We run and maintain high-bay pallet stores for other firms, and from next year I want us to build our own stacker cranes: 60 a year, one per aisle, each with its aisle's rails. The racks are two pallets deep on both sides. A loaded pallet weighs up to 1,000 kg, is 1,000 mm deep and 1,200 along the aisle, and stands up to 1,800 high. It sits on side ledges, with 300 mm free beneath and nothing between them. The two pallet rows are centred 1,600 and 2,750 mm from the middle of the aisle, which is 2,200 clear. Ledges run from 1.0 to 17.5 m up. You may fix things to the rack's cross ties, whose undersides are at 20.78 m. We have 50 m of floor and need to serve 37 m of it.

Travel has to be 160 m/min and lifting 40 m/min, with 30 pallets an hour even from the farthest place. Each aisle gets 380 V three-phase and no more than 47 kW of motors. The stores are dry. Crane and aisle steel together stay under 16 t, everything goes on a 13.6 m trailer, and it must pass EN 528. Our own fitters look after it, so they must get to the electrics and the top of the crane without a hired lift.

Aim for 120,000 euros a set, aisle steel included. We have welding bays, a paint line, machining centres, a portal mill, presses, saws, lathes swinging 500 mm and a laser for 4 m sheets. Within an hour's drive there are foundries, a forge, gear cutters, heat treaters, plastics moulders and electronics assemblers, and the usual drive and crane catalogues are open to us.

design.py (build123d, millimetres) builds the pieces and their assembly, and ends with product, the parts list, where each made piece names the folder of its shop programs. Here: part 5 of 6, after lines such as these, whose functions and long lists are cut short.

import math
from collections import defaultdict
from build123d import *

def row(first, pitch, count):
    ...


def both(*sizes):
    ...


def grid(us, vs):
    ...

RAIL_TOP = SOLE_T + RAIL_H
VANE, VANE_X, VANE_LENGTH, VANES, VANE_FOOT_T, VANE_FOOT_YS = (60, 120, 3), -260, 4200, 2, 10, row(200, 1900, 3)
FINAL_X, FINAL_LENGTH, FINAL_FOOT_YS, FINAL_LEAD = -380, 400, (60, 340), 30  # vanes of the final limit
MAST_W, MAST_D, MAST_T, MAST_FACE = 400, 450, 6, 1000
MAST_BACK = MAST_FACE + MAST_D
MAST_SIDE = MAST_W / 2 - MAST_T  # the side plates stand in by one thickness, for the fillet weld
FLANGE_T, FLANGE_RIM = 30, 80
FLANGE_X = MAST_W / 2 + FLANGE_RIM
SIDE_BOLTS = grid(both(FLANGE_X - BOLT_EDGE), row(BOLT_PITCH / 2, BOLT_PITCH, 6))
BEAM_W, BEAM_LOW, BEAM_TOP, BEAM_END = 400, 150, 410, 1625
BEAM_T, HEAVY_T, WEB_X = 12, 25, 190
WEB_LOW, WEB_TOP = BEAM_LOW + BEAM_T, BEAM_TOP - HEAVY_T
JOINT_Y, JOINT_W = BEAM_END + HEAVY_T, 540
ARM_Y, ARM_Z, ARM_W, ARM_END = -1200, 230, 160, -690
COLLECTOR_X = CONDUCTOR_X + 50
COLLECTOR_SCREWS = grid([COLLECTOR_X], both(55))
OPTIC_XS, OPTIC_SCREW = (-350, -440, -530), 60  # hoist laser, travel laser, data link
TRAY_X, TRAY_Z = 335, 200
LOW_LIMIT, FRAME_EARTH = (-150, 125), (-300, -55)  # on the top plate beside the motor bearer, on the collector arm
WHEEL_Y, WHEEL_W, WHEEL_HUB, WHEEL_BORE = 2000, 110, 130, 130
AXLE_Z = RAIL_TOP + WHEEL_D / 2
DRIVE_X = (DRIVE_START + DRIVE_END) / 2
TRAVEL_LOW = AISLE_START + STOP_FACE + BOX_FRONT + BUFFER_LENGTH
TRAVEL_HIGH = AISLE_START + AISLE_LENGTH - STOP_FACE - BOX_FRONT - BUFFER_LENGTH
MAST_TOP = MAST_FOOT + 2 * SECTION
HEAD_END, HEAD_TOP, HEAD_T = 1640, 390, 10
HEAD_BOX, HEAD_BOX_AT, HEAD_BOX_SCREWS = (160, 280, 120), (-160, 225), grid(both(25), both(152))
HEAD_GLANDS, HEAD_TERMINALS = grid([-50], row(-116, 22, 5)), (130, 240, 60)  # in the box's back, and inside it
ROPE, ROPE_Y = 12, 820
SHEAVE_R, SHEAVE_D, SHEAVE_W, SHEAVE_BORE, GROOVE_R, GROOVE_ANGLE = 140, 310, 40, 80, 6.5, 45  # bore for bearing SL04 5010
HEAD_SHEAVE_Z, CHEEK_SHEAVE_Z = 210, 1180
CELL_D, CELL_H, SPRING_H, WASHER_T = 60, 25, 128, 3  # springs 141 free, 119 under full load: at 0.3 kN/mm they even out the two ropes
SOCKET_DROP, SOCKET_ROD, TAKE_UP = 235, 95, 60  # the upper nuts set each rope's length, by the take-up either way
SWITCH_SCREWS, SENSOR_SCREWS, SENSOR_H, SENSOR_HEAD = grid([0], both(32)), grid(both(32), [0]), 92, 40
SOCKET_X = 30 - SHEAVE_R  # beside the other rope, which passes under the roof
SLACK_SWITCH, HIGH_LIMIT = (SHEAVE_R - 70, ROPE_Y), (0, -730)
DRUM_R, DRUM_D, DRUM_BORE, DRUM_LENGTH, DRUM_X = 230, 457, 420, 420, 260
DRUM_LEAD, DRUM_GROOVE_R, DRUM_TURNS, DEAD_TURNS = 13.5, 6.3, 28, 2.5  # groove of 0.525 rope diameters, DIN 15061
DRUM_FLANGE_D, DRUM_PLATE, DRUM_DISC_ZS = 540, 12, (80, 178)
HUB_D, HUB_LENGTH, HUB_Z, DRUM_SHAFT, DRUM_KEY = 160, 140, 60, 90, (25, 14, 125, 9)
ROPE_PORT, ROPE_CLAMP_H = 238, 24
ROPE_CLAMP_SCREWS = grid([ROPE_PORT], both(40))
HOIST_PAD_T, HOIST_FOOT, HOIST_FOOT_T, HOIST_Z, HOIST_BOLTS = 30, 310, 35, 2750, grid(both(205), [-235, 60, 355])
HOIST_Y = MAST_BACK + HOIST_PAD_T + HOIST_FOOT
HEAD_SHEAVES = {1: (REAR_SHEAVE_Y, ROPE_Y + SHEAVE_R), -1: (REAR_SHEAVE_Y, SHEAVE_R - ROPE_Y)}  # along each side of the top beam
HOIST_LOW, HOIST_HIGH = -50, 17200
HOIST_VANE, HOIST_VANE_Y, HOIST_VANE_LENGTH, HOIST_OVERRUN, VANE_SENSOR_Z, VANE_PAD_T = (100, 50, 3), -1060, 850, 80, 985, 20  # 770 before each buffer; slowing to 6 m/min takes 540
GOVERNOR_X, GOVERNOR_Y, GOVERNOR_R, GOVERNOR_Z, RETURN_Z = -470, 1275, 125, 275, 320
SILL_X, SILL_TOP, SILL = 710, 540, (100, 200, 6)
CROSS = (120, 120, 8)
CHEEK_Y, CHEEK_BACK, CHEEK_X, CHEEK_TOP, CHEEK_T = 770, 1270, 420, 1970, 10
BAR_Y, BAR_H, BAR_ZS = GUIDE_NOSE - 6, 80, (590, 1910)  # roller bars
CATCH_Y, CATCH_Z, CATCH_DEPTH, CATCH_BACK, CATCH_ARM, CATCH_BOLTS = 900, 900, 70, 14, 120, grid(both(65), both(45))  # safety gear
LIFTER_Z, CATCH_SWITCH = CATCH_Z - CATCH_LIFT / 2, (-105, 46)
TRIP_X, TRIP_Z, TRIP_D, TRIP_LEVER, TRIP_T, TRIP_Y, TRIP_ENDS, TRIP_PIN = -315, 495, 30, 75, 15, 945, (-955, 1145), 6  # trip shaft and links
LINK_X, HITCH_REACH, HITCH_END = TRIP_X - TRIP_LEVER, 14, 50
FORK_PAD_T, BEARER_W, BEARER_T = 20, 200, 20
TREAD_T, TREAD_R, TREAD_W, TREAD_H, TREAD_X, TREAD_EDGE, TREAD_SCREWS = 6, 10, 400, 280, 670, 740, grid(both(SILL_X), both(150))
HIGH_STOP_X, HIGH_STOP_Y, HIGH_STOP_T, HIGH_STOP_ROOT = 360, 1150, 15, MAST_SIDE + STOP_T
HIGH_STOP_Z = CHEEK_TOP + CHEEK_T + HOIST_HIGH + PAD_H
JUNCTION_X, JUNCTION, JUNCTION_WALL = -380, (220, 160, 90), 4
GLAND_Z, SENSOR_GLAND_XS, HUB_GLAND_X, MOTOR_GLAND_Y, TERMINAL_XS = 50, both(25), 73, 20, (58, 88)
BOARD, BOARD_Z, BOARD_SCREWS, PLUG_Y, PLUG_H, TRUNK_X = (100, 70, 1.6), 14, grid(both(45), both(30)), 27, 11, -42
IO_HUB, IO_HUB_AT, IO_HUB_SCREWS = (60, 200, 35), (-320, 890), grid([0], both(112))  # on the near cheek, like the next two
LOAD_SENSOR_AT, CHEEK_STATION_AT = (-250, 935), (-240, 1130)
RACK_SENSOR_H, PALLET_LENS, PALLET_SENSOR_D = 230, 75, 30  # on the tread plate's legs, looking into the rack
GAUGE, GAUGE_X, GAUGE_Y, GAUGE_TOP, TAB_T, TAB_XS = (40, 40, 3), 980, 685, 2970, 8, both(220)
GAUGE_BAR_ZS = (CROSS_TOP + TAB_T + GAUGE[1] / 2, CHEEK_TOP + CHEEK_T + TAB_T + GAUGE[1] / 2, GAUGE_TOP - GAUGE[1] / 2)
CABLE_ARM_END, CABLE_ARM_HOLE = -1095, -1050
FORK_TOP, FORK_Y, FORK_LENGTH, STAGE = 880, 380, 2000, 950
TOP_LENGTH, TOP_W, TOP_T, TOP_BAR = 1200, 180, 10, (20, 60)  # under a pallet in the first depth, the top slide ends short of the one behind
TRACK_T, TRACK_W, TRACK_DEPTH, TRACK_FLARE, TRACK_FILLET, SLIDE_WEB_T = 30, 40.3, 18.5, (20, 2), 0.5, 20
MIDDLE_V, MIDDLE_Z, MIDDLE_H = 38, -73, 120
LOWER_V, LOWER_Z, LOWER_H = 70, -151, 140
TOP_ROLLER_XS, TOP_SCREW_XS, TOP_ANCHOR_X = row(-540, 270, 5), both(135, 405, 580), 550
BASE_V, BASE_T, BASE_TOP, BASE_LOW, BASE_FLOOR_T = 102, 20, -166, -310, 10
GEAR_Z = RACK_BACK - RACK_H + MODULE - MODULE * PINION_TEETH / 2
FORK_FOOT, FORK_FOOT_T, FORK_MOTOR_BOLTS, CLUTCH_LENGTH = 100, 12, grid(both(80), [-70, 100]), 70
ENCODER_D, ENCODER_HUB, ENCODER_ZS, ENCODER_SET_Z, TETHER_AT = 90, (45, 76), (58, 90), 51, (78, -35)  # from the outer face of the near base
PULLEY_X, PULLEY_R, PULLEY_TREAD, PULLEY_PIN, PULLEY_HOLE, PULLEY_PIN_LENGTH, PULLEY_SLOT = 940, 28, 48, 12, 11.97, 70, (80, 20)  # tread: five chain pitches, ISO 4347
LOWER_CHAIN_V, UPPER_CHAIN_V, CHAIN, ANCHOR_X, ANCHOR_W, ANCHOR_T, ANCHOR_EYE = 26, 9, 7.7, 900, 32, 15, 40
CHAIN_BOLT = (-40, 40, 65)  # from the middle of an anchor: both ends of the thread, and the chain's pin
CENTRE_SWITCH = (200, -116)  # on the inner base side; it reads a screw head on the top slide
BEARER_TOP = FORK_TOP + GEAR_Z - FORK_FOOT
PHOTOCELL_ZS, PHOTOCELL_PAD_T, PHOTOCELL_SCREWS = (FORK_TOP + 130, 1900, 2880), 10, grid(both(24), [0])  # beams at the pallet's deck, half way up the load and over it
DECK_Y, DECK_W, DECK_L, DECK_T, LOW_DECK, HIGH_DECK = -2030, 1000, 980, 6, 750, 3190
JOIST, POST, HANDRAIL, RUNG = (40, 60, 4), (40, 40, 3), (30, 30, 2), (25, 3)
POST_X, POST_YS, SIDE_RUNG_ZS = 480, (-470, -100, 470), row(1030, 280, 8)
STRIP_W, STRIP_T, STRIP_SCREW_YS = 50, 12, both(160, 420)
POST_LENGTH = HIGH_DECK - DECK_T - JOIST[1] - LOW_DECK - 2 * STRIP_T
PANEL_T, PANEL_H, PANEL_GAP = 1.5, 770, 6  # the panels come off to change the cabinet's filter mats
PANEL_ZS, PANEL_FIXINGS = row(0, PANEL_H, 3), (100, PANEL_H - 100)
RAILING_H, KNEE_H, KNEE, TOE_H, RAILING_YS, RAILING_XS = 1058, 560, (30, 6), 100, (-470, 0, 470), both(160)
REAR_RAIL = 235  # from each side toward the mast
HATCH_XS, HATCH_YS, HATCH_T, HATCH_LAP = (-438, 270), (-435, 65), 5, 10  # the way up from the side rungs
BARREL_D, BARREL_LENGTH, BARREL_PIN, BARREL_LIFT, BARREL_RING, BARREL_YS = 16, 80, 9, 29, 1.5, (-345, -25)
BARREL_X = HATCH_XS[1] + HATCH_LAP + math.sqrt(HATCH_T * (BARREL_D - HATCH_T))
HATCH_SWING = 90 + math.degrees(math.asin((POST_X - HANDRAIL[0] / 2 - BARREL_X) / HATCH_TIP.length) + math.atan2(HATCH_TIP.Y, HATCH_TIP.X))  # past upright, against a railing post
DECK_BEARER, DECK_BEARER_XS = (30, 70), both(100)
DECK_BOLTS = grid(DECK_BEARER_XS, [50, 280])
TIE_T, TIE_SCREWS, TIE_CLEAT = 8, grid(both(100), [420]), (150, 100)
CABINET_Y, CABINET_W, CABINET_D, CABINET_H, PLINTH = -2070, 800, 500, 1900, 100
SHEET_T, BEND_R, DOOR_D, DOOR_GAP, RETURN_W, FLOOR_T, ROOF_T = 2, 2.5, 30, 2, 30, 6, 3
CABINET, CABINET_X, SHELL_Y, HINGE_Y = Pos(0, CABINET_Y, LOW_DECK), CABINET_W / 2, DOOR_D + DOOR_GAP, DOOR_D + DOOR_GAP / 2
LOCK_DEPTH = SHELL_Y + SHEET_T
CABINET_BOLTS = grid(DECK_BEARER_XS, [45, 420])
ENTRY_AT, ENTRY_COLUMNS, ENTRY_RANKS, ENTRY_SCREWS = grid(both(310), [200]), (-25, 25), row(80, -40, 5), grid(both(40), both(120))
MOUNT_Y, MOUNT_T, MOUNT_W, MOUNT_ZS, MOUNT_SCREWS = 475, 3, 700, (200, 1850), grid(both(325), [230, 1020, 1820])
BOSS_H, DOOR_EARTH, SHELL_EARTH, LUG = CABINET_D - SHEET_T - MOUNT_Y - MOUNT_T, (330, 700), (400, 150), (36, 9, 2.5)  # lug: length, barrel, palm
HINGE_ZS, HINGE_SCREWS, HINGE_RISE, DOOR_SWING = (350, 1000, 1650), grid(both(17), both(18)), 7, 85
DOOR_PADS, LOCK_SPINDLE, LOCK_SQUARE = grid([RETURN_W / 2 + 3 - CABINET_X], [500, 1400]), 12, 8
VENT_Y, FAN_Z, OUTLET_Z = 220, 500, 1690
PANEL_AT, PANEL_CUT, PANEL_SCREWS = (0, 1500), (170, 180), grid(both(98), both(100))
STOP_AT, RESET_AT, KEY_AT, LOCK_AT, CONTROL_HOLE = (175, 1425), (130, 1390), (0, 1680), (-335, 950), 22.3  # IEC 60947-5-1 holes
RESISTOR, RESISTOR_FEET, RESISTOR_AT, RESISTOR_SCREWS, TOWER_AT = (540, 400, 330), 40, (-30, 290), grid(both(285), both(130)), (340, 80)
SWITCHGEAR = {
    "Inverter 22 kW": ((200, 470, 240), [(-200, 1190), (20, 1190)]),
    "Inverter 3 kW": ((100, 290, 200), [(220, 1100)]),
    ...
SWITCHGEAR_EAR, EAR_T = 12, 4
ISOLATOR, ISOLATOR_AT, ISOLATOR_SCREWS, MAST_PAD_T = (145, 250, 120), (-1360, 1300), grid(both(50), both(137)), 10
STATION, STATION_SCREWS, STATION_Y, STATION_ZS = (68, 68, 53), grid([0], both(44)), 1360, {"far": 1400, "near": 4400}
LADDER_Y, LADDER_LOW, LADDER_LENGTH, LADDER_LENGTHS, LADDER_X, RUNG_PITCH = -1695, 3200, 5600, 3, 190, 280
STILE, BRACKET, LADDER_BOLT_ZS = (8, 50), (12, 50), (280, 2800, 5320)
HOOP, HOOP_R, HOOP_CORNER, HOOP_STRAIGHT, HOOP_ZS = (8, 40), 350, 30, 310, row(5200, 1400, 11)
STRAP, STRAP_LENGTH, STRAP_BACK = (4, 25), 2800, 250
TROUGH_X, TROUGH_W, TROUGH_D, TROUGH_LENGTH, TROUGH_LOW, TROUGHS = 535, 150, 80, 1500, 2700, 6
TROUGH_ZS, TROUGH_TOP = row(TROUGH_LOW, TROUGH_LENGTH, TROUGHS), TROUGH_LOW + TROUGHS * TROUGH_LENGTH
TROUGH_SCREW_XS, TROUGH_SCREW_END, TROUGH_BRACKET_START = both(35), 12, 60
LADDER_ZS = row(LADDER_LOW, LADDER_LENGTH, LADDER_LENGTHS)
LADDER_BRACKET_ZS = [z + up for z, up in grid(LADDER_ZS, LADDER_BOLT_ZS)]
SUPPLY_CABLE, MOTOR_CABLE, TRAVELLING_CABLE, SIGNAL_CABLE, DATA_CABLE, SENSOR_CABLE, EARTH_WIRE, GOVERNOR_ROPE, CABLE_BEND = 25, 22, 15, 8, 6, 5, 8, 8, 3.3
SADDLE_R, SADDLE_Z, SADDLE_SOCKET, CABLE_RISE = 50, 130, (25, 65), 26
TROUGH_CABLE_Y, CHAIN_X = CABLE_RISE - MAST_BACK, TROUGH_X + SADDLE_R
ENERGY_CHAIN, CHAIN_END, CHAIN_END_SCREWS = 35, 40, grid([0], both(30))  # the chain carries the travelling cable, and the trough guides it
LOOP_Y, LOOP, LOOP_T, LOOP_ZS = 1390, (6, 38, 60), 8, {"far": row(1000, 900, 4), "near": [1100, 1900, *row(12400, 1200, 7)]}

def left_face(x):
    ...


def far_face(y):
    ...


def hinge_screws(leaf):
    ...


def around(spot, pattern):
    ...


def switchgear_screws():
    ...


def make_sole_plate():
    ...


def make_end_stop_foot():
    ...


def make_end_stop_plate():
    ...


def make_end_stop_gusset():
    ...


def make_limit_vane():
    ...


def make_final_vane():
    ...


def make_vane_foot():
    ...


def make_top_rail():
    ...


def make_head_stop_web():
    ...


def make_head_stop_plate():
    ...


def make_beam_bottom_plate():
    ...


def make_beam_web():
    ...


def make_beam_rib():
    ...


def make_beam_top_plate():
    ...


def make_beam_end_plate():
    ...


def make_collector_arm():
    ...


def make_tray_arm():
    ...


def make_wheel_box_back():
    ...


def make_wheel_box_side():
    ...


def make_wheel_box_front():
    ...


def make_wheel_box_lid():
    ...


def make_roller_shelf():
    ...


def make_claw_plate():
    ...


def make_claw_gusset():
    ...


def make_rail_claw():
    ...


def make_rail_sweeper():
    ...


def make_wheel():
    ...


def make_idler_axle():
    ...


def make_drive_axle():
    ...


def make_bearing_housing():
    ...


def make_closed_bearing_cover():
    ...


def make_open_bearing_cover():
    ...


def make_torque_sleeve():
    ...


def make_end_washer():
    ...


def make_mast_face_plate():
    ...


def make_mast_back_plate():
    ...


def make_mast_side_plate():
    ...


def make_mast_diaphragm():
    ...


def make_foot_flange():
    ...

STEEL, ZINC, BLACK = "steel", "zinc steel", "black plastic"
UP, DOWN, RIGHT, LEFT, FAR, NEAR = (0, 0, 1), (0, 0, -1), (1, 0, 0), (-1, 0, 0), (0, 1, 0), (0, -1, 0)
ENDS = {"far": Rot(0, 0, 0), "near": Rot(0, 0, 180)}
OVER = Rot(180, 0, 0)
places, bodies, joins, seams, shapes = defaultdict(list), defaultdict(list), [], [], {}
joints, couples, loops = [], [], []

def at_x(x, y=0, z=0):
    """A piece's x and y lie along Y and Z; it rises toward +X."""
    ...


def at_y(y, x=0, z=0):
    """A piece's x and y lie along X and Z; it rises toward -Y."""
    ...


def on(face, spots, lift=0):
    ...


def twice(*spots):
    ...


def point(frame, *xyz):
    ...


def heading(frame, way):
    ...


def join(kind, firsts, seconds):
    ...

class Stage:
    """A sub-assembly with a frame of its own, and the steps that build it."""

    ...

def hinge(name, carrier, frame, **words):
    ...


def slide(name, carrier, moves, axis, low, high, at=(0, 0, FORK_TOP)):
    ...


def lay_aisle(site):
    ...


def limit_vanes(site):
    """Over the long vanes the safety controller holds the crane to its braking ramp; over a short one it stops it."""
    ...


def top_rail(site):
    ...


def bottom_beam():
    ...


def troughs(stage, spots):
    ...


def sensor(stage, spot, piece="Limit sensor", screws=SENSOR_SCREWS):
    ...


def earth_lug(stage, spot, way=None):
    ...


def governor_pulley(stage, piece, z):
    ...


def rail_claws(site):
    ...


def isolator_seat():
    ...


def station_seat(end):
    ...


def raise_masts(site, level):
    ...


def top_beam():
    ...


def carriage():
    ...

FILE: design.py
def hoist(site):
    axis = at_x(0, HOIST_Y, HOIST_Z)
    site.unit(FAR, ("Hoist gear motor", Pos(0, HOIST_Y, HOIST_Z)), ("Hoist output shaft", axis, "drums"))
    site.screw("Bolt M24x60", on(far_face(MAST_BACK + HOIST_PAD_T).location * Pos(0, HOIST_Z), HOIST_BOLTS, HOIST_FOOT_T))
    for hand, turn in (("Right", Pos()), ("Left", OVER)):
        drum, barrel = Stage(f"{hand.lower()} drum", "drums", axis * turn * Pos(0, 0, DRUM_X)), f"{hand} drum barrel"
        drum.fit("Drum hub", Pos(0, 0, HUB_Z))
        drum.fit("Drum disc", [Pos(0, 0, z) for z in DRUM_DISC_ZS], weld=["Drum hub"])
        drum.fit(barrel, Pos(), weld=["Drum disc"])
        drum.fit("Drum flange", [OVER, Pos(0, 0, DRUM_LENGTH)], weld=[barrel])
        outside = Pos(0, 0, DRUM_LENGTH + DRUM_PLATE)
        drum.fit("Rope clamp", outside * Pos(ROPE_PORT, 0))
        drum.screw("Screw M8x35", on(outside, ROPE_CLAMP_SCREWS, ROPE_CLAMP_H))
        site.take(drum, heading(drum.frame, UP))
        site.fit("End washer", drum.frame * Pos(0, 0, HUB_Z + HUB_LENGTH), body="drums")
        site.fit("Bolt M20x50", drum.frame * Pos(0, 0, HUB_Z + HUB_LENGTH + BEAM_T), body="drums")
    hinge("drums", "crane", axis)
    couples.append({"follows": "drums", "drive": "hoist", "ratio": math.degrees(2 / DRUM_R), "cable": True})


def deck(name, level):
    floor = Stage(f"{name.lower()} deck", "crane", Pos(0, DECK_Y, level - DECK_T))
    plate = f"{name} deck plate"
    floor.fit(plate, Pos())
    floor.fit("Deck side joist", twice(at_y(0, POST_X, -JOIST[1] / 2)), DOWN, weld=[plate])
    floor.fit("Deck cross joist", twice(at_x(0, (DECK_L - JOIST[0]) / 2, -JOIST[1] / 2)), DOWN, weld=[plate, "Deck side joist"])
    if name == "Lower":
        floor.fit("Deck bearer", [at_y(0, x, -DECK_BEARER[1] / 2) for x in DECK_BEARER_XS], DOWN, weld=[plate, "Deck cross joist"])
    else:
        floor.fit("Deck cross joist", at_x(0, HATCH_YS[1] + JOIST[0] / 2, -JOIST[1] / 2), DOWN, weld=[plate, "Deck side joist"])
        deck_hatch(floor)
    return floor


def deck_hatch(floor):
    """The pins of its two hinges point at each other, so it cannot slide off."""
    top = Pos(0, 0, DECK_T)
    lid = floor.fit("Deck hatch", top, body="hatch")
    for y, turn in zip(BARREL_YS, ENDS.values()):
        spot = top * Pos(BARREL_X, y) * turn
        pin, _, socket = floor.unit(RIGHT, ("Hatch hinge pin half", spot), ("Hatch hinge ring", spot), ("Hatch hinge socket half", spot, "hatch"))
        join("weld", [pin, socket], ["Upper deck plate-1", *lid])
    hinge("hatch", "crane", floor.frame * top * Pos(BARREL_X, 0, BARREL_D / 2) * far_face(BARREL_YS[0]).location, range=[0, HATCH_SWING], holds_by="hand")


def side_frame(side, turn):
    frame, x = Stage(f"side frame {side:+}", "crane", Pos(0, DECK_Y, 0)), side * POST_X
    foot, posts = LOW_DECK + STRIP_T, ["Frame post", "Panel post"]
    frame.fit("Frame strip", turn * Pos(0, 0, LOW_DECK))
    frame.fit("Frame post", Pos(x, POST_YS[0], foot), weld=["Frame strip"])
    frame.fit("Panel post", [Pos(x, y, foot) * turn for y in POST_YS[1:]], weld=["Frame strip"])
    frame.fit("Frame rung", [at_y(POST_YS[1] - POST[1] / 2, x, z) for z in SIDE_RUNG_ZS], RIGHT, weld=posts)
    frame.fit("Frame bar", [at_y(POST_YS[2] - POST[1] / 2, x, foot + z) for z in PANEL_ZS[1:]], RIGHT, weld=posts)
    frame.fit("Frame strip", turn * Pos(0, 0, foot + POST_LENGTH), weld=posts)
    return frame


def frame_panels(site, side):
    foot, x = LOW_DECK + STRIP_T, side * (POST_X + (POST[0] + PANEL_T) / 2)
    for z in PANEL_ZS:
        site.fit("Frame panel", at_x(x - PANEL_T / 2, DECK_Y, foot + z), (side, 0, 0))
        site.screw("Button screw M5x10", [Pos(x + side * PANEL_T / 2, DECK_Y + y, foot + z + up) * Rot(0, 90 * side, 0) for y, up in grid(POST_YS[1:], PANEL_FIXINGS)])


def railing():
    rail = Stage("railing", "crane", Pos(0, DECK_Y, HIGH_DECK))
    front, top, outside, toe = RAILING_YS[0], STRIP_T + RAILING_H + HANDRAIL[1] / 2, (HANDRAIL[0] + KNEE[1]) / 2, STRIP_T + TOE_H / 2
    rail.fit("Railing sill", at_x(0, front, STRIP_T / 2))
    rail.fit("Frame strip", twice(Pos()), weld=["Railing sill"])
    rail.fit("Railing post", on(Pos(), grid(both(POST_X), RAILING_YS) + grid(RAILING_XS, [front]), STRIP_T), weld=["Frame strip", "Railing sill"])
    rail.fit("Toe board", twice(at_y(0, POST_X + outside, toe)) + [at_x(0, front - outside, toe)], UP, weld=["Frame strip", "Railing sill", "Railing post"])
    rail.fit("Side handrail", twice(at_y(0, POST_X, top)), UP, weld=["Railing post"])
    rail.fit("Front handrail", at_x(0, front, top), UP, weld=["Railing post", "Side handrail"])
    for x, way in ((POST_X - HANDRAIL[0] / 2 - REAR_RAIL, LEFT), (HANDRAIL[0] / 2 - POST_X, RIGHT)):
        rail.fit("Rear rail", [at_x(x, RAILING_YS[-1], z) for z in (KNEE_H, top)], way, weld=["Railing post", "Side handrail"])
        rail.fit("Rear toe board", at_x(x, RAILING_YS[-1], toe), way, weld=["Frame strip", "Railing post"])
    rail.fit("Knee rail", twice(at_y(0, POST_X + outside, KNEE_H)) + [at_x(0, front - outside, KNEE_H)], UP, weld=["Railing post"])
    return rail


def control(stage, piece, spot, panel=SHEET_T):
    stage.fit(piece, spot)
    stage.screw("Control nut", [spot * Pos(0, 0, -panel) * OVER])


def clinch_nuts(stage, sheet, leaf):
    spots = [spot * OVER for spot in on(at_x(CABINET_X - SHEET_T), hinge_screws(leaf))]
    join("press", stage.screw("Clinch nut M5", spots, way=[(-100, 0, 0), (0, -300 * leaf, 0)]), sheet)


def cabinet():
    box = Stage("cabinet", "crane", CABINET)
    box.fit("Cabinet floor", Pos())
    clinch_nuts(box, box.fit("Cabinet shell", Pos(), weld=["Cabinet floor"]), 1)
    box.fit("Cabinet plinth", Pos(), NEAR, weld=["Cabinet floor"])
    box.fit("Mounting boss", on(at_y(CABINET_D - SHEET_T), MOUNT_SCREWS), weld=["Cabinet shell"])
    earth, reach_in = left_face(CABINET_X - SHEET_T).location * Pos(-SHELL_EARTH[0], SHELL_EARTH[1]), [(-150, 0, 0), (0, -600, 0)]
    box.fit("Mounting boss", earth, reach_in, weld=["Cabinet shell"])
    lid = Stage("cabinet roof", "crane", CABINET * Pos(0, 0, CABINET_H))
    sheet = lid.fit("Cabinet roof", Pos())
    join("press", lid.screw("Clinch nut M6", [spot * OVER for spot in on(Pos(*RESISTOR_AT), RESISTOR_SCREWS)]), sheet)
    box.take(lid, UP)
    join("weld", sheet, ["Cabinet shell-1"])
    earth_lug(box, earth * Pos(0, 0, BOSS_H) * Rot(0, 0, 180), reach_in)
    for piece, spot in zip(("Right cable entry", "Left cable entry"), on(Pos(), ENTRY_AT, FLOOR_T)):
        box.fit(piece, spot, [(0, 0, 150), (0, -500, 0)])
        box.screw("Screw M5x12", on(spot, ENTRY_SCREWS, EAR_T))
    gear, face = Stage("switchgear", "crane", CABINET), at_y(MOUNT_Y)
    plate = gear.fit("Mounting plate", at_y(MOUNT_Y + MOUNT_T))
    join("press", gear.screw("Clinch nut M6", [spot * OVER for spot in on(face, switchgear_screws(), -MOUNT_T)]), plate)
    for piece, (_, spots) in SWITCHGEAR.items():
        gear.fit(piece, on(face, spots))
    gear.screw("Screw M6x12", on(face, switchgear_screws(), EAR_T))
    box.take(gear, NEAR)
    box.screw("Screw M8x16", on(face, MOUNT_SCREWS))
    for piece, side, vent in (("Filter fan", -1, left_face(-CABINET_X).location * Pos(-VENT_Y, FAN_Z)), ("Outlet filter", 1, at_x(CABINET_X, VENT_Y, OUTLET_Z))):
        box.fit(piece, vent)
        box.screw("Screw M5x12", [spot * OVER for spot in on(vent, PANEL_SCREWS, -SHEET_T)], way=[(-100 * side, 0, 0), (0, -600, 0)])
    roof = Pos(0, 0, CABINET_H + ROOF_T)
    box.fit("Braking resistor", roof * Pos(*RESISTOR_AT))
    box.screw("Screw M6x12", on(roof * Pos(*RESISTOR_AT), RESISTOR_SCREWS, EAR_T))
    control(box, "Signal tower", roof * Pos(*TOWER_AT), ROOF_T)
    return box


def cabinet_door():
    door, face = Stage("cabinet door", "door", CABINET), at_y(0)
    sheet = door.fit("Cabinet door", Pos())
    earth = face * Pos(*DOOR_EARTH, -SHEET_T) * Rot(0, 180, 0)
    door.fit("Mounting boss", earth, weld=["Cabinet door"])
    clinch_nuts(door, sheet, -1)
    earth_lug(door, earth * Pos(0, 0, BOSS_H))
    join("glue", door.fit("Door pad", [spot * OVER for spot in on(face, DOOR_PADS, -SHEET_T)]), sheet)
    door.fit("Operator panel", face * Pos(*PANEL_AT))
    door.screw("Screw M5x12", [spot * OVER for spot in on(face * Pos(*PANEL_AT), PANEL_SCREWS, -SHEET_T)])
    for piece, spot in (("Emergency stop button", STOP_AT), ("Reset button", RESET_AT), ("Key switch", KEY_AT)):
        control(door, piece, face * Pos(*spot))
    lock = face * Pos(*LOCK_AT)
    door.unit(None, ("Door lock", lock), ("Door handle", lock, "door handle"))
    door.screw("Control nut", [lock * Pos(0, 0, -SHEET_T) * OVER])
    tongue = lock * Pos(0, 0, -LOCK_DEPTH) * OVER
    door.fit("Lock tongue", tongue, body="door handle")
    door.screw("Screw M6x12", [tongue * Pos(0, 0, EAR_T)], "door handle")
    hinge("door", "crane", CABINET * Pos(CABINET_X + HINGE_RISE, HINGE_Y, HINGE_ZS[1]), range=[0, DOOR_SWING], after={"door handle": 90},
          holds_by=["Lock tongue-1", "Cabinet shell-1"])
    hinge("door handle", "door", CABINET * lock, range=[0, 90], holds_by="hand")
    return door


def decks_and_cabinet(site):
    low, high = Pos(0, DECK_Y, LOW_DECK), Pos(0, DECK_Y, HIGH_DECK)
    site.take(deck("Lower", LOW_DECK), NEAR)
    site.screw("Bolt M12x90", on(low, DECK_BOLTS))
    site.take(cabinet(), [(0, 0, 20), (0, -1700, 0)])
    site.screw("Screw M10x25", on(CABINET, CABINET_BOLTS, FLOOR_T), way=[(0, 0, 150), (0, -1500, 0)])
    site.take(cabinet_door(), [(25, 0, 0), (0, -1200, 0)])
    for leaf in on(CABINET * at_x(CABINET_X), grid([HINGE_Y], HINGE_ZS)):
        site.unit(None, ("Frame hinge leaf", leaf), ("Door hinge leaf", leaf, "door"))
        site.screw("Screw M5x12", on(leaf, HINGE_SCREWS[:2], EAR_T))
        site.screw("Screw M5x12", on(leaf, HINGE_SCREWS[2:], EAR_T), "door")
    for side, turn in zip((1, -1), ENDS.values()):
        site.take(side_frame(side, turn), (side, 0, 0))
        site.screw("Screw M10x30", on(low, grid([side * POST_X], STRIP_SCREW_YS), STRIP_T), way=[(0, 0, 100), (side * POST_X, 0, 0)])
    site.take(deck("Upper", HIGH_DECK), NEAR)
    for x in both(POST_X):
        site.screw("Screw M10x25", [spot * OVER for spot in on(low, grid([x], STRIP_SCREW_YS), STRIP_T + POST_LENGTH)], way=[(0, 0, -50), (x, 0, 0)])
    site.screw("Screw M8x25", on(high, TIE_SCREWS, TIE_T))
    site.screw("Lock nut M8", [spot * OVER for spot in on(high, TIE_SCREWS, -DECK_T)], way=[(0, 0, -100), (0, -1200, 0)])
    for side in (1, -1):
        frame_panels(site, side)
    site.take(ladder(), NEAR, 1200)
    for face in twice(at_x(LADDER_X + STILE[0])):
        site.screw("Bolt M12x25", [Pos(0, LADDER_Y, z) * face for z in LADDER_BRACKET_ZS])
    site.take(railing(), [(0, 0, 20), (0, -1200, 0)])  # its rear toe boards pass over the hatch's hinges
    site.screw("Screw M10x30", on(high, grid(both(POST_X), STRIP_SCREW_YS), STRIP_T))


def ladder():
    cage = Stage("ladder", "crane")
    for z in LADDER_ZS:
        cage.fit("Ladder stile", [Pos(x, LADDER_Y, z) for x in both(LADDER_X + STILE[0] / 2)], weld=["Ladder stile"])
        cage.fit("Ladder rung", [at_x(0, LADDER_Y, level) for level in row(z + RUNG_PITCH / 2, RUNG_PITCH, LADDER_LENGTH // RUNG_PITCH)], NEAR, weld=["Ladder stile"])
    for z in HOOP_ZS:
        length = int((z - LADDER_LOW) // LADDER_LENGTH)
        join("weld", [f"Ladder stile-{2 * length + k}" for k in (1, 2)], cage.fit("Cage hoop", Pos(0, LADDER_Y, z), NEAR))
    reach = HOOP_R + (HOOP[0] + STRAP[0]) / 2
    for z in HOOP_ZS[:-1:2]:
        for side in (1, -1):
            cage.fit("Cage strap", Pos(side * reach, LADDER_Y - STRAP_BACK, z), (side, 0, 0), weld=["Cage hoop"])
        cage.fit("Cage strap", Pos(0, LADDER_Y - HOOP_STRAIGHT - reach, z) * Rot(0, 0, 90), NEAR, weld=["Cage hoop"])
    return cage


def erect():
    slide("travel", "aisle", "crane", FAR, TRAVEL_LOW, TRAVEL_HIGH, (0, 0, RAIL_TOP))
    slide("hoist", "crane", "carriage", UP, HOIST_LOW, HOIST_HIGH)
    slide("fork", "carriage", "lower slide", RIGHT, -STAGE, STAGE)
    slide("fork middle stage", "lower slide", "middle slide", RIGHT, -STAGE, STAGE)
    slide("fork top stage", "middle slide", "top slide", RIGHT, -STAGE, STAGE)
    couples.append({"follows": "fork middle stage", "drive": "fork", "ratio": 1, "cable": True})
    couples.append({"follows": "fork top stage", "drive": "fork middle stage", "ratio": 1, "cable": True})
    site = Stage("site", "aisle")
    lay_aisle(site)
    limit_vanes(site)
    site.body = "crane"
    site.take(bottom_beam(), UP)
    rail_claws(site)
    site.fit("Current collector", Pos(COLLECTOR_X, ARM_Y, ARM_Z), [(25, 0, 0), (0, -400, 0), (0, 0, 1000)])
    site.screw("Screw M8x25", on(Pos(0, ARM_Y, ARM_Z), COLLECTOR_SCREWS, BEAM_T))
    raise_masts(site, 0)
    site.take(carriage(), UP)
    raise_masts(site, 1)
    site.screw("Buffer pad", twice(Pos(HIGH_STOP_X, HIGH_STOP_Y, HIGH_STOP_Z) * OVER))
    site.take(top_beam(), UP)
    site.screw("Bolt M24x60", twice(*on(Pos(0, MAST_FACE, MAST_TOP), SIDE_BOLTS, FLANGE_T)))
    governor_pulley(site, "Governor return pulley", MAST_TOP + RETURN_Z)
    top_rail(site)
    sensor(site, isolator_seat() * Pos(0, 0, MAST_PAD_T), "Isolator", ISOLATOR_SCREWS)
    for end in ENDS:
        sensor(site, station_seat(end) * Pos(0, 0, MAST_PAD_T), "Stop station", STATION_SCREWS)
    hoist(site)
    decks_and_cabinet(site)
    troughs(site, [Pos(TROUGH_X, -MAST_BACK, z) for z in TROUGH_ZS])
    saddle = Pos(TROUGH_X, 0, TROUGH_TOP) * far_face(-MAST_BACK).location
    site.fit("Cable saddle", saddle)
    site.screw("Screw M6x12", on(saddle, grid(TROUGH_SCREW_XS, [TROUGH_SCREW_END]), EAR_T))
    return site.steps


def placed(name, shape):
    shapes[name] = shape
    return [place * shape for place in places[name]]


def welds():
    """Those of the planned seams where the two copies meet over a face."""
    boxes = {f"{name}-{k}": (place * shapes[name]).bounding_box() for name in {c.rpartition("-")[0] for seam in seams for c in seam}
             for k, place in enumerate(places[name], 1)}

    def meet(a, b):
        laps = sorted(min(p, q) - max(u, v) for p, q, u, v in zip(a.max, b.max, a.min, b.min))
        return laps[0] > -0.2 and laps[1] > 1

    return [[a, b, "weld"] for a, b in seams if meet(boxes[a], boxes[b])]


# ---------------------------------------------------------------- ropes, chains and cables
def hoist_rope(side):
    """From its clamp round the drum, up over two sheaves of the top beam, under the carriage's sheave and back up to its socket."""
    x, y, level = side * SHEAVE_R, side * ROPE_Y, MAST_TOP + HEAD_SHEAVE_Z
    lead, drop = HEAD_SHEAVES[side]
    dead_end = [["drums", [side * (DRUM_X + DRUM_LENGTH + out), HOIST_Y + ROPE_PORT, HOIST_Z], [-side, 0, 0]] for out in (2.5 * ROPE_CLAMP_H, 0)]
    wraps = []
    for degrees in (12, *range(45, int(360 * DEAD_TURNS) + 1, 45)):
        cos, sin = math.cos(math.radians(degrees)), math.sin(math.radians(degrees))
        wraps.append(["crane", [side * (DRUM_X + DRUM_LEAD * (DRUM_TURNS - degrees / 360)), HOIST_Y + DRUM_R * cos, HOIST_Z - DRUM_R * sin], [0, -sin, -cos]])
    return {"d": ROPE, "finish": "steel", "through": [
        *dead_end, *wraps,
        ["crane", [x, lead + SHEAVE_R, level], UP], ["crane", [x, lead, level + SHEAVE_R], NEAR],
        ["crane", [x, drop, level + SHEAVE_R], NEAR], ["crane", [x, y, level], DOWN],
        ["carriage", [x, y, CHEEK_SHEAVE_Z], DOWN], ["carriage", [0, y, CHEEK_SHEAVE_Z - SHEAVE_R], [-side, 0, 0]], ["carriage", [-x, y, CHEEK_SHEAVE_Z], UP],
        ["crane", [side * SOCKET_X, y, MAST_TOP + FLANGE_T - SOCKET_DROP], UP]]}


def governor_rope():
    """A loop from the hitch over the return pulley and under the governor."""
    x, y, r, top = GOVERNOR_X, GOVERNOR_Y, GOVERNOR_R, MAST_TOP + RETURN_Z
    return {"d": GOVERNOR_ROPE, "finish": "steel", "through": [
        ["carriage", [x, y - r, TRIP_Z + HITCH_END], UP], ["crane", [x, y - r, top], UP], ["crane", [x, y, top + r], FAR], ["crane", [x, y + r, top], DOWN],
        ["crane", [x, y + r, GOVERNOR_Z], DOWN], ["crane", [x, y, GOVERNOR_Z - r], NEAR], ["crane", [x, y - r, GOVERNOR_Z], UP], ["carriage", [x, y - r, TRIP_Z - HITCH_END], UP]]}


def leaf_chain(y, way, lane, level, reach, eye, fixed, carrier, pulled):
    """From the anchor on one member round a pulley at the end of the next, and back to the anchor on the third."""
    y, anchor, pulley = y + way * lane, -way * (ANCHOR_X - CHAIN_BOLT[2]), way * PULLEY_X
    low, high, out, back = FORK_TOP + level - PULLEY_R, FORK_TOP + level + PULLEY_R, [way, 0, 0], [-way, 0, 0]
    return {"d": CHAIN, "finish": "blackened steel", "through": [
        [fixed, [anchor, y, low], out], [carrier, [pulley, y, low], out], [carrier, [pulley + way * PULLEY_R, y, FORK_TOP + level], UP],
        [carrier, [pulley, y, high], back], [pulled, [-way * (reach - CHAIN_BOLT[2]), y, FORK_TOP + eye], back]]}


def laid(body, d, *corners):
    """Points along straight runs between these corners, with a bend of CABLE_BEND diameters at each."""
    points = [Vector(corner) for corner in corners]
    ways = [(b - a).normalized() for a, b in zip(points, points[1:])]
    marks = [(points[0], ways[0])]
    for corner, come, go in zip(points[1:], ways, ways[1:]):
        reach = CABLE_BEND * d * math.tan(math.radians(come.get_angle(go)) / 2)
        marks += [(corner - come * reach, come), (corner + go * reach, go)] if reach > 0.1 else []
    return [[body, [round(v, 2) for v in spot], [round(v, 4) for v in way]] for spot, way in [*marks, (points[-1], ways[-1])]]


def cable(d, *corners, body="crane", finish="black rubber", then=()):
    return {"d": d, "finish": finish, "through": [*laid(body, d, *corners), *then]}


def inside(*corners):
    """Corners in the cabinet, given as x, distance in front of the mounting plate, and height."""
    return [point(CABINET, x, MOUNT_Y - out, z) for x, out, z in corners]


def terminal(piece, k, side, out, along=0, lead=60):
    """A terminal on the top (side 1) or underside (-1) of a piece of switchgear, and the first corner of its wire."""
    (_, height, _), spots = SWITCHGEAR[piece]
    x, z = spots[k]
    return inside((x + along, out, z + side * height / 2), (x + along, out, z + side * (height / 2 + lead)))


def wire(d, start, end, *between):
    return cable(d, *start, *between, *reversed(end))


def grommet(side, column, rank, rise=130):
    """Down through one hole of a cable entry; columns count outward, ranks from the back."""
    x, y = side * (ENTRY_AT[0][0] + ENTRY_COLUMNS[column]), ENTRY_AT[0][1] + ENTRY_RANKS[rank]
    return [point(CABINET, x, y, rise), point(CABINET, x, y, -130)]


def door_wire(d, start, lane, spot):
    """Forward under the roof, down beside the hinges in a slack bow, then along the door to the back of a control."""
    x, y, low = CABINET_X - 70, 100 + 15 * lane, 1100
    fixed = [*start, *[(x - 60 - 15 * lane, CABINET_Y + y + back, start[1][2] - drop) for back, drop in ((80, 0), (0, 0), (0, 60))]]
    on_door = inside(*[(u, MOUNT_Y - v, w) for u, v, w in ((x, y, low + 60), (x, y, low), (spot[0], y, low), (spot[0], y, spot[1]), (spot[0], 45, spot[1]))])
    return cable(d, *fixed, then=[["crane", point(CABINET, x, y + 120, 1400), DOWN], *laid("door", d, *on_door)])


def cabinet_wiring():
    big, small, line, brake, relay, terminals = "Inverter 22 kW", "Inverter 3 kW", "Line contactor", "Brake contactor", "Safety relay", "Terminal row"
    main, drive, branch, monitor, fuses = "Main breaker", "Drive breaker", "Branch breaker", "Safety controller", "Circuit protector"

    def roof(x, y):
        return inside((x, MOUNT_Y - y, CABINET_H + ROOF_T - 20), (x, MOUNT_Y - y, CABINET_H - 50))

    return [
        # 380 V
        wire(16, terminal(main, 0, 1, 50), terminal(line, 0, 1, 50, lead=75)),
        wire(16, terminal(line, 0, -1, 50, -10), terminal(line, 1, -1, 50, 10)),
        wire(16, terminal(line, 1, 1, 90, -24), terminal(drive, 0, -1, 90)),
        wire(16, terminal(line, 1, 1, 90), terminal(drive, 1, -1, 90, -20)),
        *[wire(12, terminal(drive, k, 1, 100, lead=20), terminal(big, k, -1, 100, lead=20)) for k in range(2)],
        wire(8, terminal(line, 1, 1, 90, 24), terminal(branch, 0, -1, 75)),
        wire(8, terminal(branch, 0, 1, 75, lead=20), terminal(small, 0, -1, 75, lead=20)),
        wire(8, terminal(line, 1, 1, 50, 24), terminal(branch, 1, 1, 50, 10, 35), *inside((75, 50, 740), (75, 50, 915))),
        *[wire(6, terminal(branch, 1, -1, 20 + 15 * k), terminal(brake, k, 1, 20 + 15 * k)) for k in range(3)],
        wire(8, terminal(main, 0, 1, 20, -40), terminal(branch, 2, -1, 20)),
        wire(8, terminal(branch, 2, 1, 20, lead=40), terminal("Power supply", 0, 1, 20, 25, 80), *inside((-360, 12, 920), (-360, 12, 1800))),
        *[wire(12, terminal(big, k, 1, 170), roof(RESISTOR_AT[0] + 16 * k - 8, RESISTOR_AT[1])) for k in range(2)],
        wire(8, terminal(small, 0, 1, 150, lead=220), roof(RESISTOR_AT[0], RESISTOR_AT[1] - 12)),
        wire(10, terminal(small, 0, -1, 120, -40, 470), terminal(terminals, 0, 1, 45, 180)),
        wire(6, terminal(brake, 0, -1, 40, lead=40), terminal(terminals, 0, 1, 45, 140)),
        # 24 V
        wire(8, terminal("Power supply", 0, 1, 50, lead=40), terminal(fuses, 0, 1, 50, 12, 40)),
        wire(6, terminal(fuses, 0, 1, 50, -12, 40), terminal(relay, 0, 1, 50, lead=40)),
        wire(6, terminal(fuses, 0, 1, 70), terminal("Controller", 0, 1, 70, 100)),
        wire(6, terminal(fuses, 0, 1, 34), terminal(monitor, 0, 1, 34, -20)),
        wire(6, terminal(monitor, 0, -1, 70, -20, 30), terminal(relay, 0, -1, 70, 12, 30)),
        wire(6, terminal(monitor, 0, -1, 85, lead=45), terminal("Controller", 0, -1, 95, 110, 45)),
        wire(5, terminal(monitor, 0, 1, 60, lead=125), roof(RESISTOR_AT[0], RESISTOR_AT[1] + 12)),
        wire(6, terminal(terminals, 0, 1, 45, -190, 40), inside((70 - CABINET_X, MOUNT_Y - VENT_Y, FAN_Z), (130 - CABINET_X, MOUNT_Y - VENT_Y, FAN_Z))),
        wire(6, terminal("Controller", 0, 1, 90, lead=110), roof(*TOWER_AT)),
        door_wire(6, terminal(monitor, 0, 1, 85, 20, 40), 0, STOP_AT),
        door_wire(8, terminal("Controller", 0, 1, 95, 110, 60), 1, PANEL_AT),
        door_wire(6, terminal(monitor, 0, 1, 85, 0, 80), 2, KEY_AT),
        door_wire(6, terminal(monitor, 0, 1, 85, -20, 95), 3, RESET_AT),
        # bus and safe torque off, to each inverter
        *[wire(6, terminal(source, 0, -1, out + 10 * k, along), terminal(*inverter, 1, out + 10 * k, along, lead))
          for source, out, along in (("Controller", 60, 30), (relay, 20, -10)) for k, (*inverter, lead) in enumerate([(big, 0, 50), (big, 1, 90), (small, 0, 240)])],
        # control loom, safety loom, and the coils that they feed
        wire(14, terminal("Controller", 0, -1, 50, -80), terminal(terminals, 0, 1, 20, -170, 70), *inside((-330, 50, 1540), (-330, 20, 440))),
        wire(10, terminal(monitor, 0, -1, 55, 25, 50), terminal(terminals, 0, 1, 12, 110, 70), *inside((320, 12, 440))),
        *[wire(4, terminal(*coil, -1, 15, 15, 30), terminal(terminals, 0, 1, 30, 30 * k - 50, 30))
          for k, coil in enumerate([(line, 0), (line, 1), (brake, 0), (brake, 1), (brake, 2)])],
    ]

def earth_wires():
    """From the earth bar to the cabinet's shell, its door and the bottom beam."""
    def from_bar(along, *onward, **more):
        return cable(EARTH_WIRE, *terminal("Terminal row", 0, -1, 12, along, 40 if along > 0 else 110), *onward, finish="#9bc53d plastic", **more)

    length, axis = LUG[0], LUG[1] / 2 + 0.5
    off_wall, entry, level = SHEET_T + BOSS_H + axis, grommet(-1, 0, 0), ARM_Z + BEAM_T + axis
    return [
        from_bar(195, *[point(CABINET, CABINET_X - off_wall, SHELL_EARTH[0], SHELL_EARTH[1] + length + up) for up in (50, 0)]),
        from_bar(60, *[point(CABINET, DOOR_EARTH[0] - x, y, z) for x, y, z in ((200, 90, 270), (0, 90, 270), (0, 90, 330))],
                 then=[["crane", point(CABINET, DOOR_EARTH[0] - 80, 110, 480), UP], ["door", point(CABINET, DOOR_EARTH[0], off_wall, DOOR_EARTH[1] - length), UP]]),
        from_bar(-15, entry[0], (*entry[1][:2], level), (FRAME_EARTH[0], ARM_Y + FRAME_EARTH[1] - length, level)),
    ]


def drive_cables():
    """Motor, brake and encoder cables run side by side in the tray, to the far end."""
    def tray(d, start, entry, lane, end, *onward, **more):
        floor = TRAY_Z + SHEET_T + 7 + d / 2
        return cable(d, *start, *entry, (lane, entry[1][1], floor), (lane, end, floor), *onward, **more)

    def to_hoist(lane, y, z, across, x):
        beside = MAST_SIDE + 20
        return lane, y, (lane, y, 560), (beside, y, 800), (beside, y, HOIST_Z + z), (beside, HOIST_Y - across, HOIST_Z + z), (x, HOIST_Y - across, HOIST_Z + z)

    def to_travel(lane, z):
        return lane, BEAM_END - 25, (lane, BEAM_END - 25, AXLE_Z + z), (lane, WHEEL_Y - 262, AXLE_Z + z)

    big, brake, lane = "Inverter 22 kW", "Brake contactor", DRIVE_X + 8
    return [
        tray(MOTOR_CABLE, terminal(big, 0, -1, 170, 50), grommet(1, 0, 1), *to_hoist(296, LOOP_Y + 13, 550, 185, 98), finish="orange rubber"),
        tray(SIGNAL_CABLE, terminal(brake, 1, -1, 60), grommet(1, 0, 2), *to_hoist(313, LOOP_Y - 6, 620, 185, 98)),
        tray(SIGNAL_CABLE, terminal(big, 0, -1, 180), grommet(1, 0, 3), *to_hoist(323, LOOP_Y - 18, 1250, 0, 35), finish="green rubber"),
        tray(MOTOR_CABLE, terminal(big, 1, -1, 170, 70), grommet(1, 1, 1), *to_travel(343, 500), finish="orange rubber"),
        tray(SIGNAL_CABLE, terminal(brake, 2, -1, 60), grommet(1, 1, 2, 260), *to_travel(385, 500)),
        tray(SIGNAL_CABLE, terminal(big, 1, -1, 180, 30), grommet(1, 1, 3), lane, WHEEL_Y - 270,
             *[(lane, WHEEL_Y - y, AXLE_Z + z) for y, z in ((270, 680), (183, 680), (183, 1200), (34, 1200))], finish="green rubber"),
    ]


def aisle_side_cables():
    """Supply, optics, governor switch, far stop station and the three low limit sensors, through the left cable entry."""
    def from_row(k, entry, level, *onward):
        return cable(DATA_CABLE, *terminal("Terminal row", 0, -1, 25, 20 * k - 180), *entry[:1], (*entry[1][:2], level), *onward)

    def on_ledge(level, *onward):
        return level, *[(x, y, level) for x, y in ((out, 60 - BEAM_END), (ledge, 60 - BEAM_END), *onward)]

    supply, ledge, shoe, optic_top = grommet(-1, 1, 0), -WEB_X - 5, ARM_Z - 25, ARM_Z + BEAM_T + EAR_T + 80
    out, station = -JOINT_W / 2 - 27, -MAST_SIDE - MAST_PAD_T - STATION[2] / 2
    feed, drain, under = *[ISOLATOR_AT[0] + y for y in both(40)], ISOLATOR_AT[1] - ISOLATOR[1] / 2
    return [
        cable(SUPPLY_CABLE, *[(COLLECTOR_X, ARM_Y - y, z) for y, z in ((75, shoe), (165, shoe), (165, 380))], (out, feed, 380), (out, feed, under)),
        cable(SUPPLY_CABLE, *terminal("Main breaker", 0, -1, 60), supply[0], (*supply[1][:2], 520), (out, drain, 520), (out, drain, under)),
        *[from_row(k, grommet(-1, 1, k + 1), 420, (x - 15, -JOINT_Y - 100, 420), (x, ARM_Y - 36, 420), (x, ARM_Y - 36, optic_top)) for k, x in enumerate(OPTIC_XS)],
        from_row(3, grommet(-1, 1, 4), shoe, (FINAL_X, 60 - BEAM_END, shoe), (FINAL_X, ARM_Y - 13, shoe)),
        from_row(4, grommet(-1, 0, 1), shoe, (out, 60 - BEAM_END, shoe), (VANE_X, ARM_Y - 100, shoe), (VANE_X, ARM_Y - 13, shoe)),
        from_row(5, grommet(-1, 0, 2), *on_ledge(WEB_LOW + 20, (ledge, LOW_LIMIT[1])),
                 (ledge - 14, LOW_LIMIT[1], BEAM_TOP + 20), (LOW_LIMIT[0] - SENSOR_HEAD / 2, LOW_LIMIT[1], BEAM_TOP + 20)),
        from_row(6, grommet(-1, 0, 3), *on_ledge(WEB_LOW + 12, (ledge, GOVERNOR_Y + 85), (GOVERNOR_X + 90, GOVERNOR_Y + 85)), (GOVERNOR_X + 90, GOVERNOR_Y + 85, GOVERNOR_Z - 30)),
        from_row(7, grommet(-1, 0, 4), *on_ledge(WEB_LOW + 4, (ledge, MAST_BACK + 30), (out, MAST_BACK + 30)),
                 (out, MAST_BACK + 30, 520), (station, STATION_Y, 800), (station, STATION_Y, STATION_ZS["far"] - STATION[1] / 2)),
    ]


def mast_cables():
    """Two rise in the trough. The travelling cable then runs in an energy chain from the saddle to the carriage; the other goes on to the mast head."""
    def rise(along, entry, x, y):
        return [*terminal("Terminal row", 0, -1, 25, along), *entry, (entry[1][0], y, entry[1][2]), (x, y, 900)]

    def into_trough(along, entry, y, x):
        return [*rise(along, entry, beside, y), (beside, y, TROUGH_LOW - 450), (x, TROUGH_CABLE_Y, TROUGH_LOW - 150)]

    beside, crest, arm, level = MAST_SIDE + 16, TROUGH_TOP + SADDLE_Z + SADDLE_R, GAUGE_BAR_ZS[2], BEARER_TOP + GLAND_Z
    bight, sag, cheek, edge = (CABLE_ARM_HOLE - TROUGH_CABLE_Y) / 2, arm - 150, CHEEK_X + 10, -BEARER_W / 2 - 12
    (box_x, box_z), box_y, over, y = HEAD_BOX_AT, 15 - HEAD_END - BEAM_T - HEAD_TERMINALS[2], MAST_TOP + HEAD_TOP + HEAD_T + 12, 14 - LOOP_Y
    fixed_end = (CHAIN_X, TROUGH_CABLE_Y, TROUGH_TOP + SADDLE_SOCKET[0])
    hanging_loop = [["carriage", [CHAIN_X, TROUGH_CABLE_Y, sag], DOWN], ["carriage", [CHAIN_X, TROUGH_CABLE_Y + bight, sag - bight], FAR]]
    chain_end = laid("carriage", ENERGY_CHAIN, *[(CHAIN_X, CABLE_ARM_HOLE, z) for z in (sag, arm - BEAM_T / 2 - CHAIN_END)])
    on_carriage = laid("carriage", TRAVELLING_CABLE, (CHAIN_X, CABLE_ARM_HOLE, sag), (CHAIN_X, CABLE_ARM_HOLE, arm + 85), (cheek, -GAUGE_Y - 30, arm + 85),
                       (cheek, -GAUGE_Y - 30, CHEEK_TOP - 50), (cheek, -ROPE_Y, CHEEK_TOP - 300), (cheek, -ROPE_Y, SILL_TOP - 12), (cheek, edge, SILL_TOP - 12),
                       (JUNCTION_X - 60, edge, SILL_TOP - 12), (JUNCTION_X - 200, edge, level), (JUNCTION_X - 200, 0, level), (JUNCTION_X + TERMINAL_XS[0], 0, level))
    return [
        cable(TRAVELLING_CABLE, *into_trough(170, grommet(1, 1, 0), -LOOP_Y - 10, TROUGH_X - SADDLE_R), (TROUGH_X - SADDLE_R, TROUGH_CABLE_Y, crest),
              (CHAIN_X, TROUGH_CABLE_Y, crest), fixed_end, then=hanging_loop + on_carriage),
        {"d": ENERGY_CHAIN, "finish": BLACK, "through": [["crane", fixed_end, DOWN], *hanging_loop, *chain_end]},
        cable(SIGNAL_CABLE, *into_trough(110, grommet(1, 0, 0), y, TROUGH_X), (TROUGH_X, TROUGH_CABLE_Y, TROUGH_TOP - 200), (TROUGH_X, y, TROUGH_TOP + 20), (beside, y, TROUGH_TOP + 400),
              (beside, y, MAST_TOP - 250), (FLANGE_X + 10, y, MAST_TOP - 80), (FLANGE_X + 10, y, over), (box_x, y, over),
              (box_x, box_y, over), (box_x, box_y, MAST_TOP + box_z + HEAD_BOX[1] / 2)),
        cable(DATA_CABLE, *rise(85, grommet(1, 0, 4), beside + 14, y + 8), (beside + 14, y + 8, STATION_ZS["near"] - STATION[1] / 2)),
    ]


def head_cables():
    """From the head junction box along the left web to the load cells, the upper limit sensor and the slack rope switches."""
    def run(*corners):
        return cable(SENSOR_CABLE, *[(x, y, MAST_TOP + z) for x, y, z in corners])

    def to_cell(side):
        return [(side * x, -side * ROPE_Y, z) for x, z in ((-lane, sill), (inner, sill), (inner, cell), (CELL_D / 2 - SOCKET_X, cell))]

    lane, start, limit, over = HEAD_BOX_AT[0] + HEAD_GLANDS[0][0], -HEAD_END - BEAM_T - JUNCTION_WALL, HIGH_LIMIT[1], HEAD_TOP + HEAD_T + 10
    inner, cell, before = WEB_X - HEAD_T - 15, FLANGE_T + CELL_H / 2, -ROPE_Y - 70
    lowest, low, middle, sill, high = [z for _, z in around(HEAD_BOX_AT, HEAD_GLANDS)]
    return [
        run((lane, start, sill), *to_cell(-1)),
        run((lane, start, high), (lane, -ROPE_Y, high), (lane, -ROPE_Y, over), (-lane, -ROPE_Y, over), *to_cell(1)),
        run((lane, start, middle), (lane, -limit, middle), (lane, -limit, 0), (SLACK_SWITCH[0], -limit, 0), (SLACK_SWITCH[0], ROPE_Y - 22, 0)),
        run((lane, start, low), (lane, limit, low), (lane, limit, 0), (-SENSOR_HEAD / 2, limit, 0)),
        run((lane, start, lowest), (lane, before, lowest), (lane, before, 0), (-SLACK_SWITCH[0], before, 0), (-SLACK_SWITCH[0], -ROPE_Y - 22, 0)),
    ]


def carriage_cables():
    """From the junction box to the fork's motor and encoder, and from the distribution board to the sensors."""
    level, plug, under, cell, axis = BEARER_TOP + GLAND_Z, BEARER_TOP + BOARD_Z + BOARD[2] + PLUG_H, SILL_TOP + 12, GAUGE_BAR_ZS[0] + GAUGE[1] / 2 + 8, FORK_TOP + GEAR_Z
    start, trunk, beside, eye = JUNCTION_X + TERMINAL_XS[1], JUNCTION_X + TRUNK_X, GAUGE_X - GAUGE[0] / 2 - SENSOR_CABLE, GAUGE_X - GAUGE[0] / 2 - 35
    found = [cable(4, (JUNCTION_X + TERMINAL_XS[0], 14, level - 9.5), (trunk, 0, level - 9.5), (trunk, 0, plug), body="carriage"),
             cable(12, *[(x, MOTOR_GLAND_Y, z) for x, z in ((start, level), (-180, level), (-180, axis + 120), (185 + CLUTCH_LENGTH, axis + 120))], body="carriage", finish="orange rubber"),
             cable(SIGNAL_CABLE, *[(x, -MOTOR_GLAND_Y, z) for x, z in ((start, level), (-200, level), (-200, axis + 150), (511 + CLUTCH_LENGTH, axis + 150), (511 + CLUTCH_LENGTH, axis + 29))], body="carriage", finish="green rubber")]
    for side in (1, -1):
        def from_board(x, *onward):
            way = [(x, PLUG_Y, plug), (x, PLUG_Y, level), (x, 150, level), (x, 220, under), *onward]
            return cable(SENSOR_CABLE, *[(u, side * v, w) for u, v, w in way], body="carriage")

        def to_cell(hand, y, z):
            return [(hand * x, y, z - drop) for x, drop in ((beside, 120), (eye, 60), (eye, 12))]

        def up_post(hand, y):
            return [(hand * beside, y, cell), *to_cell(hand, y, PHOTOCELL_ZS[0])]

        inner, outer, lane, switch = *[JUNCTION_X + x for x in SENSOR_GLAND_XS], TREAD_W / 2 + 20, FORK_TOP + BASE_TOP + 30
        found += [from_board(inner, (side * CENTRE_SWITCH[0], lane, under), (side * CENTRE_SWITCH[0], lane, switch), (side * CENTRE_SWITCH[0], FORK_Y + CENTRE_SWITCH[1] - 13, switch)),
                  from_board(outer, (outer, GAUGE_Y - 50, under), (outer, GAUGE_Y - 50, cell), (outer, GAUGE_Y - 10, cell), *up_post(-1, GAUGE_Y - 10)),
                  cable(SENSOR_CABLE, *reversed(up_post(-1, side * (GAUGE_Y + 10))), *up_post(1, side * (GAUGE_Y + 10)), body="carriage")]
        for hand, (low, high) in grid((1, -1), list(zip(PHOTOCELL_ZS, PHOTOCELL_ZS[1:]))):
            past_bar = [(hand * x, side * y, low + up) for x, y, up in ((eye, GAUGE_Y, 12), (eye, GAUGE_Y, 30), (beside, GAUGE_Y - 28, 70), (beside, GAUGE_Y - 28, 200))]
            found.append(cable(SENSOR_CABLE, *past_bar, *to_cell(hand, side * GAUGE_Y, high), body="carriage"))
    return found


def hub_cables():
    """From the sensor hub to the junction box, the fork encoder, the three pallet sensors, the hoist's vane sensor, both safety gears and the stop station."""
    def down(d, along, lane, z, *onward):
        port = x + along
        return cable(d, (port, y, low), (port, y, low - 45), (port, lane, low - 45), (port, lane, z), *onward, body="carriage")

    def run(*corners):
        return cable(SENSOR_CABLE, *corners, body="carriage")

    (x, z), y, under, level = IO_HUB_AT, 18 - CHEEK_Y, SILL_TOP + 8, BEARER_TOP + GLAND_Z
    right, low, high, gland, lane = x + IO_HUB[0] / 2, z - IO_HUB[1] / 2, z + IO_HUB[1] / 2, JUNCTION_X + HUB_GLAND_X, CROSS[0] - CHEEK_Y + 5
    axis, encoder = FORK_TOP + GEAR_Z, 12 - FORK_Y - BASE_V - BASE_T - ENCODER_ZS[1]
    leg, inboard, edge = TREAD_X + TREAD_T + PALLET_SENSOR_D / 2, SILL_X - 70, -TREAD_W / 2 - 15
    pillar, behind, catch = MAST_T - CHEEK_X + VANE_PAD_T + 25, -BAR_Y - 12, CATCH_SWITCH[0]

    def to_safety_gear(side, start):
        return [(side * catch, side * v, w) for v, w in ((y, start), (y, VANE_SENSOR_Z), (10 - TRIP_Y, VANE_SENSOR_Z), (10 - TRIP_Y, CATCH_Z + CATCH_SWITCH[1] + 15))]

    def to_rack_sensor(side):
        return [(side * u, v, w) for u, v, w in ((inboard, lane, level + 15), (inboard, lane, under), (inboard, edge, under), (inboard, edge, axis), (leg, edge, axis),
                                                 (leg, 0, axis), (leg, 0, SILL_TOP + RACK_SENSOR_H - 15))]

    return [
        down(SIGNAL_CABLE, gland - x, lane + 10, SILL_TOP, (gland, -210, SILL_TOP), (gland, -140, level), (gland, -40, level)),
        down(SENSOR_CABLE, 24, lane + 10, axis, (-100, lane + 10, axis), (-100, encoder, axis), (-ENCODER_D / 2, encoder, axis)),
        *[down(SENSOR_CABLE, along, lane, level + 15, *to_rack_sensor(side)) for side, along in ((1, -8), (-1, -20))],
        run((right, y, z - 10), (LOAD_SENSOR_AT[0], y, z - 10), (LOAD_SENSOR_AT[0], y, LOAD_SENSOR_AT[1] - 15)),
        run((right, y, z - 40), (-140, y, z - 40), *[(u, v, VANE_SENSOR_Z) for u, v in ((-140, y), (-140, behind), (pillar, behind), (pillar, HOIST_VANE_Y + 13))]),
        run((right, y, z - 70), *to_safety_gear(1, z - 70)),
        down(SENSOR_CABLE, 2, lane, level + 5, *[(inboard - 12, v, w) for v, w in ((lane, level + 5), (lane, under), (-lane, under), (-lane, level + 5))],
             (-catch, -lane, level + 5), (-catch, -lane, low - 45), *to_safety_gear(-1, low - 45)),
        run((x, y, high), (x, y, CHEEK_STATION_AT[1] - 20), (CHEEK_STATION_AT[0] - STATION[0] / 2, y, CHEEK_STATION_AT[1] - 20)),
    ]


def cables():
    stages = [(LOWER_CHAIN_V, LOWER_Z, ANCHOR_X, MIDDLE_Z - SLIDE_WEB_T / 2 - ANCHOR_EYE, "carriage", "lower slide", "middle slide"),
              (UPPER_CHAIN_V, MIDDLE_Z, TOP_ANCHOR_X, -TOP_T - ANCHOR_EYE, "lower slide", "middle slide", "top slide")]
    chains = [leaf_chain(y, way, *stage) for y, way in grid(both(FORK_Y), (1, -1)) for stage in stages]
    return [hoist_rope(1), hoist_rope(-1), governor_rope(), *chains, *drive_cables(), *aisle_side_cables(), *mast_cables(), *head_cables(),
            *carriage_cables(), *hub_cables(), *cabinet_wiring(), *earth_wires()]


if __name__ == "__main__":
    order = erect()
    assembly = Compound(children=[
        *placed("Sole plate", make_sole_plate()),  # Sole plate
        *placed("End stop foot", make_end_stop_foot()),  # End stop foot
        *placed("End stop plate", make_end_stop_plate()),  # End stop plate
        *placed("End stop gusset", make_end_stop_gusset()),  # End stop gusset
        *placed("Limit vane", make_limit_vane()),  # Limit vane
        *placed("Final vane", make_final_vane()),  # Final vane
        *placed("Vane foot", make_vane_foot()),  # Vane foot
        *placed("Top rail", make_top_rail()),  # Top rail
        *placed("Head stop web", make_head_stop_web()),  # Head stop web
        *placed("Head stop plate", make_head_stop_plate()),  # Head stop plate
        *placed("Beam bottom plate", make_beam_bottom_plate()),  # Beam bottom plate
        *placed("Beam web", make_beam_web()),  # Beam web
        *placed("Beam rib", make_beam_rib()),  # Beam rib
        *placed("Beam top plate", make_beam_top_plate()),  # Beam top plate
        *placed("Beam end plate", make_beam_end_plate()),  # Beam end plate
        *placed("Collector arm", make_collector_arm()),  # Collector arm
        *placed("Tray arm", make_tray_arm()),  # Tray arm
        *placed("Wheel box back", make_wheel_box_back()),  # Wheel box back
        *placed("Wheel box side", make_wheel_box_side()),  # Wheel box side
        *placed("Wheel box front", make_wheel_box_front()),  # Wheel box front
        *placed("Wheel box lid", make_wheel_box_lid()),  # Wheel box lid
        *placed("Roller shelf", make_roller_shelf()),  # Roller shelf
        *placed("Claw plate", make_claw_plate()),  # Claw plate
        *placed("Claw gusset", make_claw_gusset()),  # Claw gusset
        *placed("Rail claw", make_rail_claw()),  # Rail claw
        *placed("Rail sweeper", make_rail_sweeper()),  # Rail sweeper
        *placed("Wheel", make_wheel()),  # Wheel
        *placed("Idler axle", make_idler_axle()),  # Idler axle
        *placed("Drive axle", make_drive_axle()),  # Drive axle
        *placed("Bearing housing", make_bearing_housing()),  # Bearing housing
        *placed("Closed bearing cover", make_closed_bearing_cover()),  # Closed bearing cover
        *placed("Open bearing cover", make_open_bearing_cover()),  # Open bearing cover
        *placed("Torque sleeve", make_torque_sleeve()),  # Torque sleeve
        *placed("End washer", make_end_washer()),  # End washer
        *placed("Mast face plate", make_mast_face_plate()),  # Mast face plate
        *placed("Mast back plate", make_mast_back_plate()),  # Mast back plate
        *placed("Mast side plate", make_mast_side_plate()),  # Mast side plate
        *placed("Mast diaphragm", make_mast_diaphragm()),  # Mast diaphragm
        *placed("Foot flange", make_foot_flange()),  # Foot flange
